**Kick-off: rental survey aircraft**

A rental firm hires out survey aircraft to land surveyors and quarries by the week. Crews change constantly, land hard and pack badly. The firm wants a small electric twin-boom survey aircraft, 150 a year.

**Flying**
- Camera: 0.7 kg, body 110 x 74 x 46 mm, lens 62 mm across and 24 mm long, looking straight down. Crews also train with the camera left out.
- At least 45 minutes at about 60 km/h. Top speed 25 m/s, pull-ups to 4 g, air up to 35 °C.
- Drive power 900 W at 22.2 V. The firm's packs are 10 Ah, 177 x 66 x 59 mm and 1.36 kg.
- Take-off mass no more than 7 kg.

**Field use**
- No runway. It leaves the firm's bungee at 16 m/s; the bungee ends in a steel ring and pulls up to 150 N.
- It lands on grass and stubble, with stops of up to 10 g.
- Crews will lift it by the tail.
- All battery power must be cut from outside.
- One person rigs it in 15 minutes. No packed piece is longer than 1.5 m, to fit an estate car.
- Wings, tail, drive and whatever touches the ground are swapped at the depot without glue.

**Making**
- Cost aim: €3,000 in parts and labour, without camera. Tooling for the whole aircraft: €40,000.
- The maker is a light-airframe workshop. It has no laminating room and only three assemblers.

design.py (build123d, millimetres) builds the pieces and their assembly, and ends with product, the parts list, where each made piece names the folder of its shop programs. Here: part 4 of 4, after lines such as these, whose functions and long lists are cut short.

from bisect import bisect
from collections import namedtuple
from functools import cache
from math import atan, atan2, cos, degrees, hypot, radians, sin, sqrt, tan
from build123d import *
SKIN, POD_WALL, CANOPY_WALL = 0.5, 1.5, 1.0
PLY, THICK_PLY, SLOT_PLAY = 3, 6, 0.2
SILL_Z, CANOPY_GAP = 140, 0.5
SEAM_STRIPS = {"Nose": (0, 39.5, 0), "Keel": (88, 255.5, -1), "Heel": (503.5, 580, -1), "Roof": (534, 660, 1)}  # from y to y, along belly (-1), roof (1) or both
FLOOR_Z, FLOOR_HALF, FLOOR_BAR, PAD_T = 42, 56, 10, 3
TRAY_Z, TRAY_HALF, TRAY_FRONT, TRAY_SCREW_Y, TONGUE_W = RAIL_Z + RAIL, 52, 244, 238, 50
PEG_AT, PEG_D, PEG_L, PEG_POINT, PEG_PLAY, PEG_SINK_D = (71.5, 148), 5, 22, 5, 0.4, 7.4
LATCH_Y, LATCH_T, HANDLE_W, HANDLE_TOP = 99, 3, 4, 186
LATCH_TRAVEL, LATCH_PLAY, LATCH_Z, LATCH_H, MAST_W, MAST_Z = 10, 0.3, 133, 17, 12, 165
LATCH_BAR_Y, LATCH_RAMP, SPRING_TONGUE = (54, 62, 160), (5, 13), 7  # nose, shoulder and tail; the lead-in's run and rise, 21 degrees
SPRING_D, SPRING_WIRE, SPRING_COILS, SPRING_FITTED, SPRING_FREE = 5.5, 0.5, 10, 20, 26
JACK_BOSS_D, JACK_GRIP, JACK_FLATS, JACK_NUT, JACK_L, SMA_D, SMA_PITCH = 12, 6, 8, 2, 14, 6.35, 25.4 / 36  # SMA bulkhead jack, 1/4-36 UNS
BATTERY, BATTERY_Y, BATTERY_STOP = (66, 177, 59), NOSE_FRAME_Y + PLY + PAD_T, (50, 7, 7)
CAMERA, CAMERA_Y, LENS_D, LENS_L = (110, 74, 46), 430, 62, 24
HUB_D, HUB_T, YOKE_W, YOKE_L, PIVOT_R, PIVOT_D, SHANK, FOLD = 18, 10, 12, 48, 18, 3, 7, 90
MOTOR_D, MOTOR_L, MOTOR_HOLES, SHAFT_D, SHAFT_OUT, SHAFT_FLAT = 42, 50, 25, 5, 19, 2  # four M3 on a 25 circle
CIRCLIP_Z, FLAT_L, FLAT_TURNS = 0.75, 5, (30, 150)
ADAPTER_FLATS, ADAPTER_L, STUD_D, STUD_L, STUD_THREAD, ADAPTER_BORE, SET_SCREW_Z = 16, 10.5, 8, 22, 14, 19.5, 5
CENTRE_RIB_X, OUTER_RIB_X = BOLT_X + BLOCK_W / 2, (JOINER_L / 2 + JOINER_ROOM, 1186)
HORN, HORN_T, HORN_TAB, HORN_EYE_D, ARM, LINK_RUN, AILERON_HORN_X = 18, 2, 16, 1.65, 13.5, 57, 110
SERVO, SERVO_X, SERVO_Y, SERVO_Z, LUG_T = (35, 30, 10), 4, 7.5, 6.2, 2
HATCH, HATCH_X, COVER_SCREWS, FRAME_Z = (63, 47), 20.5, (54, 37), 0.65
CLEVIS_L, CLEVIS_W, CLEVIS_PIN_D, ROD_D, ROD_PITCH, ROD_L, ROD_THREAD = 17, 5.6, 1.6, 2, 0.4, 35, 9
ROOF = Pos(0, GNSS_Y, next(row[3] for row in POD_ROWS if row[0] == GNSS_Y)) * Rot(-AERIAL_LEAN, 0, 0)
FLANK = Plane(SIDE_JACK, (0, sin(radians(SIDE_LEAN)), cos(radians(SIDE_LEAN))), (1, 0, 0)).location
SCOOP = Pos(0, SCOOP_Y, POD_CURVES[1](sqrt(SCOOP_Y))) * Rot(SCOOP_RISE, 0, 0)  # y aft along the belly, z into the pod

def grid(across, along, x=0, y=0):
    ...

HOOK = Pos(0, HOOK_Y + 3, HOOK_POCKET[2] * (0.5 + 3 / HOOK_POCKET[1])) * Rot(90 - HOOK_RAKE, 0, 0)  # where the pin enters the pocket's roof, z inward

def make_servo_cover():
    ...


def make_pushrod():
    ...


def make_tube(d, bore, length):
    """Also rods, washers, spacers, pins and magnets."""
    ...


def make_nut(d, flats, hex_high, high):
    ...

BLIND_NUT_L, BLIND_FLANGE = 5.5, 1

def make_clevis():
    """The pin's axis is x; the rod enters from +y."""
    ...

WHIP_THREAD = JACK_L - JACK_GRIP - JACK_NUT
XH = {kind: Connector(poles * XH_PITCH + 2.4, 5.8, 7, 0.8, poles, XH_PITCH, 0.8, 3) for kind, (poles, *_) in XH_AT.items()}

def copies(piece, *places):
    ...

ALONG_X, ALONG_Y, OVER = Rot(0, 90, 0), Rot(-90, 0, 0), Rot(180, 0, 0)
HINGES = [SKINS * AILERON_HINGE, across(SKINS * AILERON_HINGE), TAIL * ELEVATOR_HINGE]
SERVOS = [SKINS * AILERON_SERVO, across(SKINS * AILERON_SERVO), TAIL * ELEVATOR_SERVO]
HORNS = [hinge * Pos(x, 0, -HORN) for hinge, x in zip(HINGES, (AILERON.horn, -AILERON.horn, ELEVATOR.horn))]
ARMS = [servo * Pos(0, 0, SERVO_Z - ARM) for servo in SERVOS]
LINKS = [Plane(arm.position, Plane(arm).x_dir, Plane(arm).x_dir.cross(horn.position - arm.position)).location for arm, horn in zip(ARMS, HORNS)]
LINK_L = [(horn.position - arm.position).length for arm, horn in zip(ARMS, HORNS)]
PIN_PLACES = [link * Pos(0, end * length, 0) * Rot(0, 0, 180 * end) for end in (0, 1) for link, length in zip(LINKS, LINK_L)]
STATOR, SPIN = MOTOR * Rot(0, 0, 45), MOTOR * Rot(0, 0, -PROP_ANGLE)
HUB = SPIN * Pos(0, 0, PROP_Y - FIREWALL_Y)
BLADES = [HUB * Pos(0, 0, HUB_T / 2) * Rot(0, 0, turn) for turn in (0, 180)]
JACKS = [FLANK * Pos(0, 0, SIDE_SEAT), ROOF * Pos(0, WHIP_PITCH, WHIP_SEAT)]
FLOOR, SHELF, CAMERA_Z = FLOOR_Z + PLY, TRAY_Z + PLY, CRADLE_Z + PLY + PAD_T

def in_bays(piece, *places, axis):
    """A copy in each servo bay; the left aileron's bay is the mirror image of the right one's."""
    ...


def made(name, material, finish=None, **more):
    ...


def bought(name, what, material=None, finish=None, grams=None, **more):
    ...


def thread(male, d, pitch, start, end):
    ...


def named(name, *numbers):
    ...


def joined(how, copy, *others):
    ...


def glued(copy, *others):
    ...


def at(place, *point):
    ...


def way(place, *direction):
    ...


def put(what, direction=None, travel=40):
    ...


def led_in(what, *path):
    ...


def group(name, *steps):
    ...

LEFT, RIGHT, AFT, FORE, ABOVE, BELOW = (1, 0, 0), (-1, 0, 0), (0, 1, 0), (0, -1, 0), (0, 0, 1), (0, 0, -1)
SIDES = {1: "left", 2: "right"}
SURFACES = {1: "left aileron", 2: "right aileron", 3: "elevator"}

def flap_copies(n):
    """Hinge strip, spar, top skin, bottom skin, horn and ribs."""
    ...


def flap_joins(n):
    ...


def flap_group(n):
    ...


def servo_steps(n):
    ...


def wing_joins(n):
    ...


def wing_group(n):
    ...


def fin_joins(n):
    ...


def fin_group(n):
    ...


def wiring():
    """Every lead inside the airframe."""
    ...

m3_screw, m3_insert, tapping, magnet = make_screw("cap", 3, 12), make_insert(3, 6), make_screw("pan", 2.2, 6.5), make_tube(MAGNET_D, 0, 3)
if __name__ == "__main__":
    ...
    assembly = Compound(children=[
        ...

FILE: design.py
        *in_bays(make_servo_cover(), Pos(0, 0, FRAME_Z - SKIN), axis=2),  # Servo cover
        *in_bays(tapping, *(Pos(x, y, FRAME_Z - SKIN) * OVER for x, y in grid(*COVER_SCREWS, HATCH_X, SERVO_Y)), axis=0),  # Cover screw
        *copies(make_pushrod(), *(link * Pos(0, (length - ROD_L) / 2, 0) * ALONG_Y for link, length in zip(LINKS, LINK_L))),  # Pushrod
        *copies(make_clevis(), *PIN_PLACES),  # Clevis
        *copies(make_nut(ROD_D, 4, 1.6, 1.6), *(pin * Pos(0, CLEVIS_L, 0) * ALONG_Y for pin in PIN_PLACES)),  # Clevis nut
        *copies(make_tube(CLEVIS_PIN_D, 0, CLEVIS_W), *(pin * Pos(-CLEVIS_W / 2, 0, 0) * ALONG_X for pin in PIN_PLACES)),  # Clevis pin
    ])

    GREY, DARK, BLACK, WHITE, ALLOY, CARBON = "#a9adae paint", "#2e3136 plastic", "black plastic", "white plastic", "aluminium 6061-T6", "carbon fibre"
    SKIN_NAMES = ["Pod left", "Pod right", *(f"{face} skin {side}" for face in ("Upper", "Lower") for side in SIDES.values()), "Stab upper skin", "Stab lower skin",
                  *(f"{side} fin {face} skin" for side in ("Left", "Right") for face in ("inner", "outer"))]
    PLY_NAMES = ["Nose frame", "Front frame", "Mid frame", "Rear frame", "Sill", "Wing plate", "Battery tray", "Payload tray", "Controller deck", "Avionics tray",
                 "Canopy frame", "Spar web", "Drag spar", "Root rib", "Centre rib", "Boom rib", *(f"Outer rib {k + 1}" for k in range(len(OUTER_RIB_X))), "Bay rib",
                 "Aileron rib", "Elevator rib", "Fin spar", "Fin front spar"]
    CORE_NAMES = ["Inner nose core", "Inner rear core", "Trailing core", "Stab core", *(f"Outer {part} core {side}" for part in ("nose", "rear") for side in SIDES.values())]
    PROP_NAME = "folding pusher propeller 14 x 8 inch with aluminium yoke"
    MOTOR_NAME, SERVO_NAME = "brushless outrunner motor 4250, 450 rpm/V, 22.2 V 900 W", "wing servo 30 x 10 x 35, 6 V 1.5 A, 0.55 N m, metal gears"
    blind_thread = lambda d, pitch: [thread(False, d, pitch, (0, 0, -BLIND_FLANGE), (0, 0, BLIND_NUT_L))]
    whip_thread = [thread(False, SMA_D, SMA_PITCH, (0, 0, 0), (0, 0, WHIP_THREAD + 0.5))]
    pieces = [
        *(made(name, "ABS", GREY) for name in SKIN_NAMES), *(made(name, "plywood") for name in PLY_NAMES),
        made("Canopy", "ASA", DARK), made("Window", "acrylic", "clear"), made("Latch liner", "acetal (POM)", WHITE), *(made(name, "foam", "white foam") for name in CORE_NAMES),
        *(made(name, "ABS", GREY) for name in ("Aileron top skin", "Aileron bottom skin", "Elevator top skin", "Elevator bottom skin", "Servo cover")),
        *(made(name, "spruce") for name in ("Rail", "Battery stop", "Rear spar", "Stab rear spar", "Aileron spar", "Elevator spar")),
        *(made(name, "PA12", GREY) for name in ("Boom fairing", "Tail fitting", "Stab root", "Pitot mount", "Skid", "Payload hatch", "Scoop", "Firewall")),
        *(made(name, "PA12", WHITE) for name in (*(f"{name} strip" for name in SEAM_STRIPS), "Tip rim left", "Tip rim right", "Fin edge", "Fin shoe")),
        *(made(name, "PA12", BLACK) for name in ("GNSS housing", "Roof block", "Jack seat", "Latch guide", "Bolt block", "Servo frame",
                                                 "Hatch coaming", "Arming panel", "Wing lug", "Canopy peg")),
        *(made(name, "foam", "black foam") for name in ("Battery pad", "Bumper", "Camera pad")),
        *(made(name, "fabric", "#8f9394 fabric") for name in ("Aileron hinge", "Elevator hinge")),
        *(made(name, "phenolic laminate", BLACK) for name in ("Aileron horn", "Elevator horn")),
        *(made(name, ALLOY, "aluminium") for name in ("Cross mount", "Boom socket", "Boom plug")),
        made("Prop adapter", "aluminium 7075-T6", "aluminium", threads=[thread(True, STUD_D, 1.25, (0, 0, ADAPTER_L + STUD_L), (0, 0, ADAPTER_L + STUD_L - STUD_THREAD))]),
        made("Latch slider", ALLOY, "black anodised aluminium"),
        made("Latch spring", "stainless steel 304", "stainless steel"), made("Pushrod", "stainless steel 304", "stainless steel"), made("Power board", "FR4", "green plastic"),
        *(bought(name, "ISO4762 M3x12") for name in ("Tray screw", "Fin screw")), bought("Board screw", "ISO4762 M3x16"), bought("Board nut", "ISO10511 M3"),
        bought("Wing bolt", "ISO4762 M5x30"), bought("Wing washer", "DIN137 M5"), bought("Boom bolt", "ISO7380 M4x25"), bought("Boom nut", "INSERT M4x8"),
        bought("Boom washer", "DIN137 M4"), bought("Hatch screw", "ISO7380 M3x12"), *(bought(name, "INSERT M3x6") for name in ("Fin insert", "Hatch insert", "Firewall nut")),
        bought("Mount screw", "ISO7380 M3x10"), bought("Motor screw", "ISO10642 M3x8"), bought("Set screw", "ISO4026 M4x6"), bought("Prop washer", "ISO7089 M8"),
        bought("Prop nut", "ISO7040 M8"), bought("Magnet", "MAGNET 8x3"), bought("Launch hook", "ISO2338 4x20"),
        *(bought(name, "TAPPING 2.2x6.5") for name in ("GNSS screw", "Servo screw", "Cover screw")),
        bought("Arming switch", "toggle switch 28 V 5 A", "PA6", "red plastic", 4, threads=[thread(True, 6, 0.75, (0, 0, 5), (0, 0, -PLY))]),
        bought("Switch nut", "panel nut M6x0.75", "brass", "nickel", 0.4, threads=[thread(False, 6, 0.75, (0, 0, 0), (0, 0, 1.6))]),
        bought("Tray nut", "blind nut M3", "steel", "zinc steel", 0.8, threads=blind_thread(3, 0.5)),
        bought("Wing nut", "blind nut M5", "steel", "zinc steel", 2, threads=blind_thread(5, 0.8)),
        bought("Motor stator", MOTOR_NAME, "steel", "blackened steel", 122,
               threads=[thread(False, 3, 0.5, at(Rot(0, 0, 90 * k), MOTOR_HOLES / 2, 0, 0), at(Rot(0, 0, 90 * k), MOTOR_HOLES / 2, 0, -7)) for k in range(4)]),
        bought("Motor rotor", MOTOR_NAME, "steel", "aluminium", 94), bought("Motor bearing", MOTOR_NAME, "steel", "steel", 2),
        bought("Propeller", PROP_NAME, "aluminium", "black anodised aluminium", 13), bought("Propeller blade", PROP_NAME, "PA6-GF30", BLACK, 14),
        bought("Speed controller", "brushless speed controller 25 V 60 A with brake", "aluminium", "black paint", 62),
        bought("Servo", SERVO_NAME, "aluminium", "black paint", 26), bought("Servo arm", SERVO_NAME, "aluminium", "red paint", 2),
        bought("Clevis", "steel clevis M2 with pin", "steel", "zinc steel", 1.2, threads=[thread(False, ROD_D, ROD_PITCH, (0, CLEVIS_L, 0), (0, CLEVIS_L / 2 + 0.5, 0))]),
        bought("Clevis pin", "clevis pin 1.6", "steel", "zinc steel", 0.1), bought("Clevis nut", "ISO4032 M2"),
        bought("Battery", "lithium polymer battery 6S 22.2 V 10 Ah 15C with protection and thermistor", "PVC", "blue plastic", 1360),
        bought("Camera", "mapping camera 24 MP with lens, 12 V 6 W", "aluminium", "black paint", 700),
        bought("Battery strap", "hook-and-loop strap 16 x 320", "fabric", "black fabric", 5), bought("Camera strap", "hook-and-loop strap 16 x 300", "fabric", "black fabric", 5),
        bought("Controller strap", "hook-and-loop strap 16 x 220", "fabric", "black fabric", 3.5),
        bought("Autopilot", "autopilot board 30.5 square, 5 V 1.5 W", "FR4", BLACK, 12), bought("Control receiver", "2.4 GHz control receiver, 5 V 0.3 W", "ABS", BLACK, 8),
        bought("Telemetry radio", "900 MHz telemetry radio, 5 V 2 W", "aluminium", "aluminium", 20), bought("Airspeed sensor", "airspeed sensor, 5 V 0.02 W", "ABS", BLACK, 5),
        bought("GNSS receiver", "helical GNSS receiver, 5 V 0.4 W", "FR4", "green plastic", 25), bought("Pitot tube", "pitot-static tube 4 x 86", "aluminium", "aluminium", 4),
        bought("Aerial jack", "SMA bulkhead jack", "brass", "brass", 4, threads=[thread(True, SMA_D, SMA_PITCH, (0, 0, JACK_L), (0, 0, 0))]),
        bought("Jack nut", "SMA nut 1/4-36", "brass", "blackened steel", 0.5, threads=[thread(False, SMA_D, SMA_PITCH, (0, 0, 0), (0, 0, JACK_NUT))]),
        bought("Side whip", "900 MHz elbow whip aerial with SMA plug", "TPE", BLACK, 24, threads=whip_thread),
        bought("Roof whip", "2.4 GHz whip aerial with SMA plug", "TPE", BLACK, 10, threads=whip_thread),
        bought("Power socket", "XT60 board socket 60 A", "PA6", "yellow plastic", 3.5), bought("Power plug", "XT60 plug 60 A", "PA6", "yellow plastic", 3.5),
        *(bought(f"{kind} {end}", f"JST XH {end}, {c.poles} poles 3 A", "PA6", WHITE, round(0.1 * c.poles, 1)) for kind, c in XH.items() for end in ("socket", "plug")),
        bought("Arming socket", "XT90 socket 90 A", "PA6", "yellow plastic", 7), bought("Arming plug", "XT90-S anti-spark arming plug, bridged, 90 A", "PA6", "red plastic", 12),
        bought("Battery connector", "XT60 plug and socket 60 A", "PA6", "yellow plastic", 7), bought("Phase connector", "MR60 plug and socket, 3 poles 60 A", "PA6", "yellow plastic", 10),
        *(bought(f"{side} wing connector", f"Molex SL latching plug and socket, {poles} poles 3 A", "PA6", BLACK, 2) for side, poles in (("Left", 6), ("Right", 8))),
        bought("Compass", "three-axis compass module, 5 V 0.02 W", "FR4", "green plastic", 2),
        bought("Servo connector", "JR servo plug and socket with locking clip, 3 poles 3 A", "PA6", BLACK, 1),
        bought("Board spacer", "nylon spacer 6 x 3.2 x 5", "PA6", WHITE, 0.1), bought("Damper", "silicone damper M3 x 5", "silicone", "blue rubber", 0.1),
        bought("Boom", "ground carbon tube 16 h9 x 14", CARBON, BLACK, 56), bought("Wing joiner", "ground carbon tube 20 h9 x 16", CARBON, BLACK, 158),
        bought("Joiner sleeve", "mandrel-wound carbon tube 22 x 20.2", CARBON, BLACK, 42), bought("Stab spar", "carbon tube 8 x 6", CARBON, BLACK, 20),
        bought("Incidence pin", "carbon rod 6", CARBON, BLACK, 5), *(bought(name, "carbon strip 8 x 1", CARBON, BLACK, 15) for name in ("Upper cap", "Lower cap"))]

    strips = [f"{name} strip-1" for name in SEAM_STRIPS]
    in_pod = ["Nose frame-1", "Front frame-1", "Mid frame-1", "Rear frame-1", "Firewall-1", "Sill-1", "Hatch coaming-1", "Roof block-1", "Skid-1", "Scoop-1", *strips]
    in_stab = ["Stab core-1", *named("Stab root", 1, 2)]
    sockets = {"Power": (1, 2), **{kind: (1,) for kind in XH}}
    from_roof, from_side = way(ROOF, *ABOVE), way(FLANK, *ABOVE)
    product = {
        "name": "Twin-boom survey aircraft",
        "yearly": 150,
        "pieces": {name: piece for entry in pieces for name, piece in entry.items()},
        "bodies": {
            "airframe": [],
            "propeller": ["Motor rotor-1", "Prop adapter-1", *named("Set screw", 1, 2), "Propeller-1", "Prop washer-1", "Prop nut-1"],
            **{f"{side} blade": [f"Propeller blade-{n}"] for n, side in SIDES.items()},
            "canopy": ["Canopy-1", "Canopy frame-1", "Latch guide-1", "Latch liner-1", "Latch spring-1", *named("Magnet", 3, 4), *named("Canopy peg", 1, 2)],
            "latch": ["Latch slider-1"],
            **{surface: flap_copies(n)[1:] for n, surface in SURFACES.items()},
            **{f"{surface} arm": [f"Servo arm-{n}"] for n, surface in SURFACES.items()},
            **{f"{surface} link": [f"Pushrod-{n}", *(copy for name in ("Clevis", "Clevis nut", "Clevis pin") for copy in named(name, n, n + 3))] for n, surface in SURFACES.items()}},
        "joins": [
            *glued("Pod left-1", "Pod right-1", *in_pod, "Jack seat-1", "Pitot mount-1"), *glued("Pod right-1", *in_pod, "Arming panel-1"),
            *glued("Skid-1", "Launch hook-1"), *glued("Arming panel-1", "Arming socket-1"), *glued("Hatch coaming-1", "Mid frame-1", "Rear frame-1"),
            *glued("Battery tray-1", "Nose frame-1", "Front frame-1", "Battery pad-1", "Battery stop-1", "Airspeed sensor-1"), *glued("Nose frame-1", "Bumper-1"),
            *glued("Payload tray-1", "Payload hatch-1", "Camera pad-1"), *glued("Controller deck-1", "Rear frame-1"),
            *joined("tie", "Controller strap-1", "Speed controller-1", "Controller deck-1"),
            *glued("Wing plate-2", "Wing plate-1", "Mid frame-1", "Rear frame-1", "Wing lug-1", *named("Wing nut", 1, 2)), *glued("Wing plate-1", "Mid frame-1", "Rear frame-1"),
            *glued("Sill-1", "Front frame-1", *named("Magnet", 1, 2)),
            *(join for n in SIDES for join in glued(f"Rail-{n}", "Front frame-1", "Mid frame-1", f"Tray nut-{n}")),
            *glued("Payload hatch-1", "Window-1"), *glued("Pitot mount-1", "Pitot tube-1"),
            *glued("GNSS housing-1", "GNSS receiver-1"), *glued("Avionics tray-1", "Control receiver-1", "Telemetry radio-1"),
            *glued("Canopy frame-1", "Canopy-1", "Latch guide-1", *named("Magnet", 3, 4), *named("Canopy peg", 1, 2)),
            *(join for n in (1, 2) for join in joined("tie", f"Battery strap-{n}", "Battery-1", "Battery tray-1") + joined("tie", f"Camera strap-{n}", "Camera-1", "Payload tray-1")),
            *(join for kind, numbers in sockets.items() for n in numbers
              for join in joined("solder", f"{kind} socket-{n}", "Power board-1") + joined("press", f"{kind} socket-{n}", f"{kind} plug-{n}")),
            ["Arming socket-1", "Arming plug-1", "press"],
            *(join for n in SIDES for join in wing_joins(n) + fin_joins(n)),
            *(join for n in SIDES for join in ([f"Stab root-{n}", f"Fin insert-{n}", "press"], [f"Boom fairing-{n}", f"Boom nut-{n}", "press"])),
            *joined("press", "Firewall-1", *named("Firewall nut", 1, 2, 3, 4)), *joined("press", "Hatch coaming-1", *named("Hatch insert", 1, 2, 3, 4)),
            *glued("Prop adapter-1", *named("Set screw", 1, 2)), *glued("Motor stator-1", *named("Motor screw", 1, 2, 3, 4)),
            *([f"{screw}-{n}", f"{nut}-{n}", "glue"] for screw, nut, count in (("Mount screw", "Firewall nut", 4), ("Fin screw", "Fin insert", 2), ("Tray screw", "Tray nut", 2))
              for n in range(1, count + 1)),
            *glued("Incidence pin-1", "Root rib-1", "Centre rib-1"), *glued("Compass-1", "Boom fairing-2"),
            *glued("Stab upper skin-1", "Stab lower skin-1", *in_stab, "Elevator hinge-1"), *glued("Stab lower skin-1", *in_stab, "Stab rear spar-1", "Servo frame-3"),
            *glued("Stab spar-1", *in_stab), *glued("Stab rear spar-1", *in_stab, "Elevator hinge-1"),
            *(join for n in SURFACES for join in flap_joins(n)),
            *([f"Clevis-{n}", f"Clevis pin-{n}", "press"] for n in range(1, 7))],  # the pin is riveted into one leg, and the other springs over it
        "joints": [
            {"name": "propeller", "type": "hinge", "on": "airframe", "moves": "propeller", "at": at(HUB), "axis": list(AFT)},
            *({"name": f"{side} blade", "type": "hinge", "on": "propeller", "moves": f"{side} blade", "at": at(BLADES[n - 1], PIVOT_R, 0, 0), "axis": way(BLADES[n - 1], *FORE),
               "range": [0, FOLD], "holds_by": "load"} for n, side in SIDES.items()),
            *(joint for n, surface in SURFACES.items() for axis in [way(HINGES[n - 1], *LEFT)] for joint in (
                {"name": surface, "type": "hinge", "on": "airframe", "moves": surface, "at": at(HORNS[n - 1], 0, 0, HORN), "axis": axis,
                 "range": [-15, 20] if n < 3 else [-20, 20], "flexes": flap_copies(n)[0]},
                {"name": f"{surface} servo", "type": "hinge", "on": "airframe", "moves": f"{surface} arm", "at": at(SERVOS[n - 1], 0, 0, SERVO_Z), "axis": axis},
                {"name": f"{surface} link", "type": "hinge", "on": f"{surface} arm", "moves": f"{surface} link", "at": at(ARMS[n - 1]), "axis": axis})),
            # Latch and magnets hold the canopy shut; the hand only lifts it off
            {"name": "canopy", "type": "slide", "on": "airframe", "moves": "canopy", "at": [0, PEG_AT[1], SILL_Z], "axis": list(ABOVE), "range": [0, 80], "comes_out": True,
             "after": {"latch": LATCH_TRAVEL}, "holds_by": "hand"},
            {"name": "latch", "type": "slide", "on": "canopy", "moves": "latch", "at": [0, LATCH_Y, LATCH_Z], "axis": list(AFT), "range": [0, LATCH_TRAVEL]}],
        "loops": [{"between": [f"{surface} link", surface], "at": at(HORNS[n - 1]), "axis": way(HINGES[n - 1], *LEFT)} for n, surface in SURFACES.items()],
        "stops": [{"joint": "canopy", "at": 0, "between": ["Canopy frame-1", "Sill-1"]},
                  *({"joint": f"{side} blade", "at": end, "between": [f"Propeller blade-{n}", "Propeller-1"]} for n, side in SIDES.items() for end in (0, FOLD)),
                  *({"joint": "latch", "at": end, "between": ["Latch slider-1", "Canopy frame-1"]} for end in (0, LATCH_TRAVEL))],
        "springs": [{"copy": "Latch spring-1", "from": ["latch", [0, LATCH_BAR_Y[2], LATCH_Z]], "to": ["canopy", [0, LATCH_BAR_Y[2] + SPRING_FITTED, LATCH_Z]]}],
        "drives": [{"joint": "propeller", "by": ["Motor stator-1", "Motor rotor-1"], "rated": 0.8, "peak": 1.0, "speed": 8500 * 6},
                   # A servo works its surface through arm, link and horn, 4 to 3; it is listed and rated at the surface's hinge
                   *({"joint": surface, "by": [f"Servo-{n}", f"Servo arm-{n}"], "rated": 0.3, "peak": 0.7, "speed": 300} for n, surface in SURFACES.items())],
        "tools": [{"on": "Payload tray-1", "at": [0, CAMERA_Y, CAMERA_Z + CAMERA[2] / 2], "payload_kg": 0.7}],
        "balances": True,
        # Rails
        #   22.2 V, 40 A at full throttle and 49 A in bursts: battery, its XT60, the arming plug (90 A) in the plus lead, the board's XT60, four 15 A fuses side by side, shunt,
        #     XT60, 60 A speed controller, MR60 plug, three phases; all 10 AWG. A 5 A fuse ahead of the four feeds the step-downs
        #   6 V 5 A: step-down U2 for the three servos (each 0.4 A working, 1.5 A stalled), which have their own drivers and potentiometers
        #   5 V 2 A: step-down U1 for the autopilot, which feeds GNSS receiver, compass, airspeed sensor, control receiver and telemetry radio (0.9 A in all)
        #   12 V 1.5 A: step-down U3 for the camera (0.5 A)
        # Signals
        #   Autopilot to board, 8 cores: 5 V, ground, current, voltage, three servo pulses, throttle; autopilot to camera, the trigger
        #   Servo leads, 3 cores each, by a latching plug under each wing root to a locking plug at each servo; the elevator's goes on by a locking plug in the left boom
        #   Stop: both are outside, on the right flank. Pulling the arming plug cuts the battery from motor and servos. The arming switch grounds the throttle line,
        #     and the controller shuts the motor down and brakes it, so that the blades fold. There is no other brake and no encoder
        #     On landing the autopilot closes the throttle 10 m above the landing place, and the controller brakes the motor in the same way
        #   Sheathed leads with 5 V, ground and data from the autopilot to GNSS receiver, airspeed sensor, control receiver and telemetry radio,
        #     and by the right wing's plug to the compass, which lies in the boom fairing, 250 from the nearest power lead
        #   Coax from receiver to roof whip and from radio to side whip; two hoses from the pitot tube to the airspeed sensor
        # Leads are drawn taut, without the bought units' own plugs, and without the slack (150; 200 in the boom) by which each plug is made outside:
        #   the camera's under the hatch, the wings' in the roof gap, the elevator's at the socket's mouth, the motor's behind the firewall
        "cables": wiring(),
        "order": [
            put("Pod right-1"),
            group("arming panel", put("Arming panel-1"), put("Arming switch-1", LEFT), put(["Switch nut-1", "Arming socket-1"], RIGHT)), put("@arming panel", LEFT),
            put(strips, LEFT),
            group("skeleton", put("Mid frame-1"),
                  group("coaming", put("Hatch coaming-1"), put(named("Hatch insert", 1, 2, 3, 4), ABOVE)), put("@coaming", BELOW),
                  put("Rear frame-1", AFT), put("Controller deck-1", AFT), put("Speed controller-1", ABOVE),
                  {"put": ["Controller strap-1"], "in_place": "threaded"},
                  group("wing plate", put("Wing plate-1"), put("Wing plate-2", BELOW), put([*named("Wing nut", 1, 2), "Wing lug-1"], BELOW)),
                  put("@wing plate", ABOVE),
                  put(named("Rail", 1, 2), FORE), put("Front frame-1", FORE), put(named("Tray nut", 1, 2), BELOW),
                  group("battery tray", put("Battery tray-1"), put(["Battery pad-1", "Battery stop-1", "Airspeed sensor-1"], ABOVE)),
                  put("@battery tray", FORE),
                  group("nose frame", put("Nose frame-1"), put("Bumper-1", AFT)), put("@nose frame", FORE), put("Sill-1", FORE), put(named("Magnet", 1, 2), ABOVE)),
            put("@skeleton", LEFT, 180),
            group("firewall", put("Firewall-1"), put(named("Firewall nut", 1, 2, 3, 4), AFT)), put("@firewall", LEFT, 60),
            # The drive is wired while the pod's left side is still open
            group("motor", put("Cross mount-1"), put(["Motor stator-1", "Motor rotor-1", *named("Motor bearing", 1, 2)], FORE), put(named("Motor screw", 1, 2, 3, 4), AFT)),
            put("@motor", AFT, 70), put(named("Mount screw", 1, 2, 3, 4), AFT), put("Phase connector-1", LEFT, 100),
            group("left half", put("Pod left-1"), put("Jack seat-1", RIGHT), put("Aerial jack-1", RIGHT), put("Jack nut-1", from_side), put("Pitot mount-1", RIGHT),
                  led_in("Pitot tube-1", (0, 85, 0), (-100, 0, 0))),
            put("@left half", LEFT, 100), group("skid", put("Skid-1"), put("Launch hook-1", way(HOOK, *BELOW))), put("@skid", BELOW), put("Scoop-1", way(SCOOP, *BELOW)),
            led_in("Roof block-1", way(ROOF, 0, 0, -35), (0, -130, 0), (0, 0, 80)),
            led_in("Aerial jack-2", way(JACKS[1], 0, 0, -35), (0, -130, 0), (0, 0, 80)), put("Jack nut-2", from_roof),
            group("GNSS", put("GNSS housing-1"), put("GNSS receiver-1", way(ROOF, *BELOW), 80)), put("@GNSS", from_roof), put(named("GNSS screw", 1, 2), from_roof, 80),
            group("avionics", put("Avionics tray-1"), put([*named("Board spacer", 1, 2, 3, 4), *named("Damper", 1, 2, 3, 4)], ABOVE),
                  group("board", put("Power board-1"), *(put(named(f"{kind} {end}", *numbers), ABOVE) for end in ("socket", "plug") for kind, numbers in sockets.items())),
                  put("@board", ABOVE), put("Autopilot-1", ABOVE), put(named("Board screw", *range(1, 9)), ABOVE), put(named("Board nut", *range(1, 9)), BELOW),
                  put(["Control receiver-1", "Telemetry radio-1"], ABOVE)),
            led_in("@avionics", (0, -110, 0), (0, 0, 22), (0, -45, 0), (0, 0, 90)), put(named("Tray screw", 1, 2), ABOVE, 100),
            put(["Left wing connector-1", "Right wing connector-1"], ABOVE, 80),
            wing_group(1), put("@left wing", LEFT, 560), wing_group(2), put("@right wing", RIGHT, 460),
            put(named("Wing washer", 1, 2), ABOVE), put(named("Wing bolt", 1, 2), ABOVE, 50),
            group("tail", put("Stab spar-1"), put("Stab core-1", ABOVE),
                  *(step for n, side in ((1, LEFT), (2, RIGHT))
                    for step in (group(f"{SIDES[n]} root", put(f"Stab root-{n}"), put(f"Fin insert-{n}", side)), put(f"@{SIDES[n]} root", side))),
                  put("Stab rear spar-1", AFT), put("Servo connector-3", BELOW),
                  group("stabiliser's underside", put("Stab lower skin-1"), put("Servo frame-3", ABOVE)), put("@stabiliser's underside", BELOW), flap_group(3), put("@elevator", AFT),
                  put("Stab upper skin-1", ABOVE), *servo_steps(3),
                  fin_group(1), put("@left fin", LEFT), put("Fin screw-1", LEFT), fin_group(2), put("@right fin", RIGHT), put("Fin screw-2", RIGHT)),
            put("@tail", AFT, 170), put(named("Boom washer", 1, 2), BELOW), put(named("Boom bolt", 1, 2), BELOW),
            group("payload", put("Payload hatch-1"), put("Window-1", ABOVE, 50), put("Payload tray-1", ABOVE), put("Camera pad-1", ABOVE), put("Camera-1", ABOVE),
                  {"put": named("Camera strap", 1, 2), "in_place": "threaded"}),
            put("@payload", BELOW, 100), put(named("Hatch screw", 1, 2, 3, 4), BELOW),
            put("Side whip-1", from_side), put("Roof whip-1", from_roof),
            led_in("Battery-1", (0, 0, BATTERY_STOP[2] - PAD_T + 1), (0, TRAY_FRONT - PLY - BATTERY_Y - BATTERY[1], 0), (0, 0, 180)), {"put": named("Battery strap", 1, 2), "in_place": "threaded"},
            led_in("Battery connector-1", (0, -30, 0), (0, 0, 140)),
            # The canopy is bonded to its frame on the sill, so that the two match, long before a battery goes in.
            group("canopy frame", put("Latch guide-1"), put("Latch spring-1", FORE, 130), put("Latch slider-1", FORE, 120), put("Latch liner-1", ABOVE, 60), put("Canopy frame-1", ABOVE, 60),
                  put(named("Magnet", 3, 4), ABOVE)),
            led_in("@canopy frame", (0, LATCH_TRAVEL, 0), (0, 0, 80)), put(named("Canopy peg", 1, 2), ABOVE), put("Canopy-1", ABOVE, 80),
            put("Prop adapter-1", AFT), *(put(f"Set screw-{n}", way(SPIN * Rot(0, 0, turn), *LEFT)) for n, turn in enumerate(FLAT_TURNS, 1)),
            put(["Propeller-1", *named("Propeller blade", 1, 2)], AFT), put("Prop washer-1", AFT), put("Prop nut-1", AFT), put("Arming plug-1", RIGHT)],
        "show": [{"move": {"propeller": 720}, "seconds": 1},
                 {"move": {"propeller": 1800, "left aileron": 20, "right aileron": -15}, "seconds": 1.2, "steady": True},
                 {"move": {"propeller": 2880, "left aileron": -15, "right aileron": 20}, "seconds": 1.2, "steady": True},
                 {"move": {"propeller": 3960, "left aileron": 0, "right aileron": 0, "elevator": 20}, "seconds": 1.2, "steady": True},
                 {"move": {"propeller": 5040, "elevator": -20}, "seconds": 1.2, "steady": True},
                 {"move": {"propeller": 5760, "elevator": 0}, "seconds": 0.8},
                 {"move": {"left blade": FOLD, "right blade": FOLD}, "seconds": 0.7}],
        "spec": {"grams": 5500, "volts": 22.2, "watts": 900}}
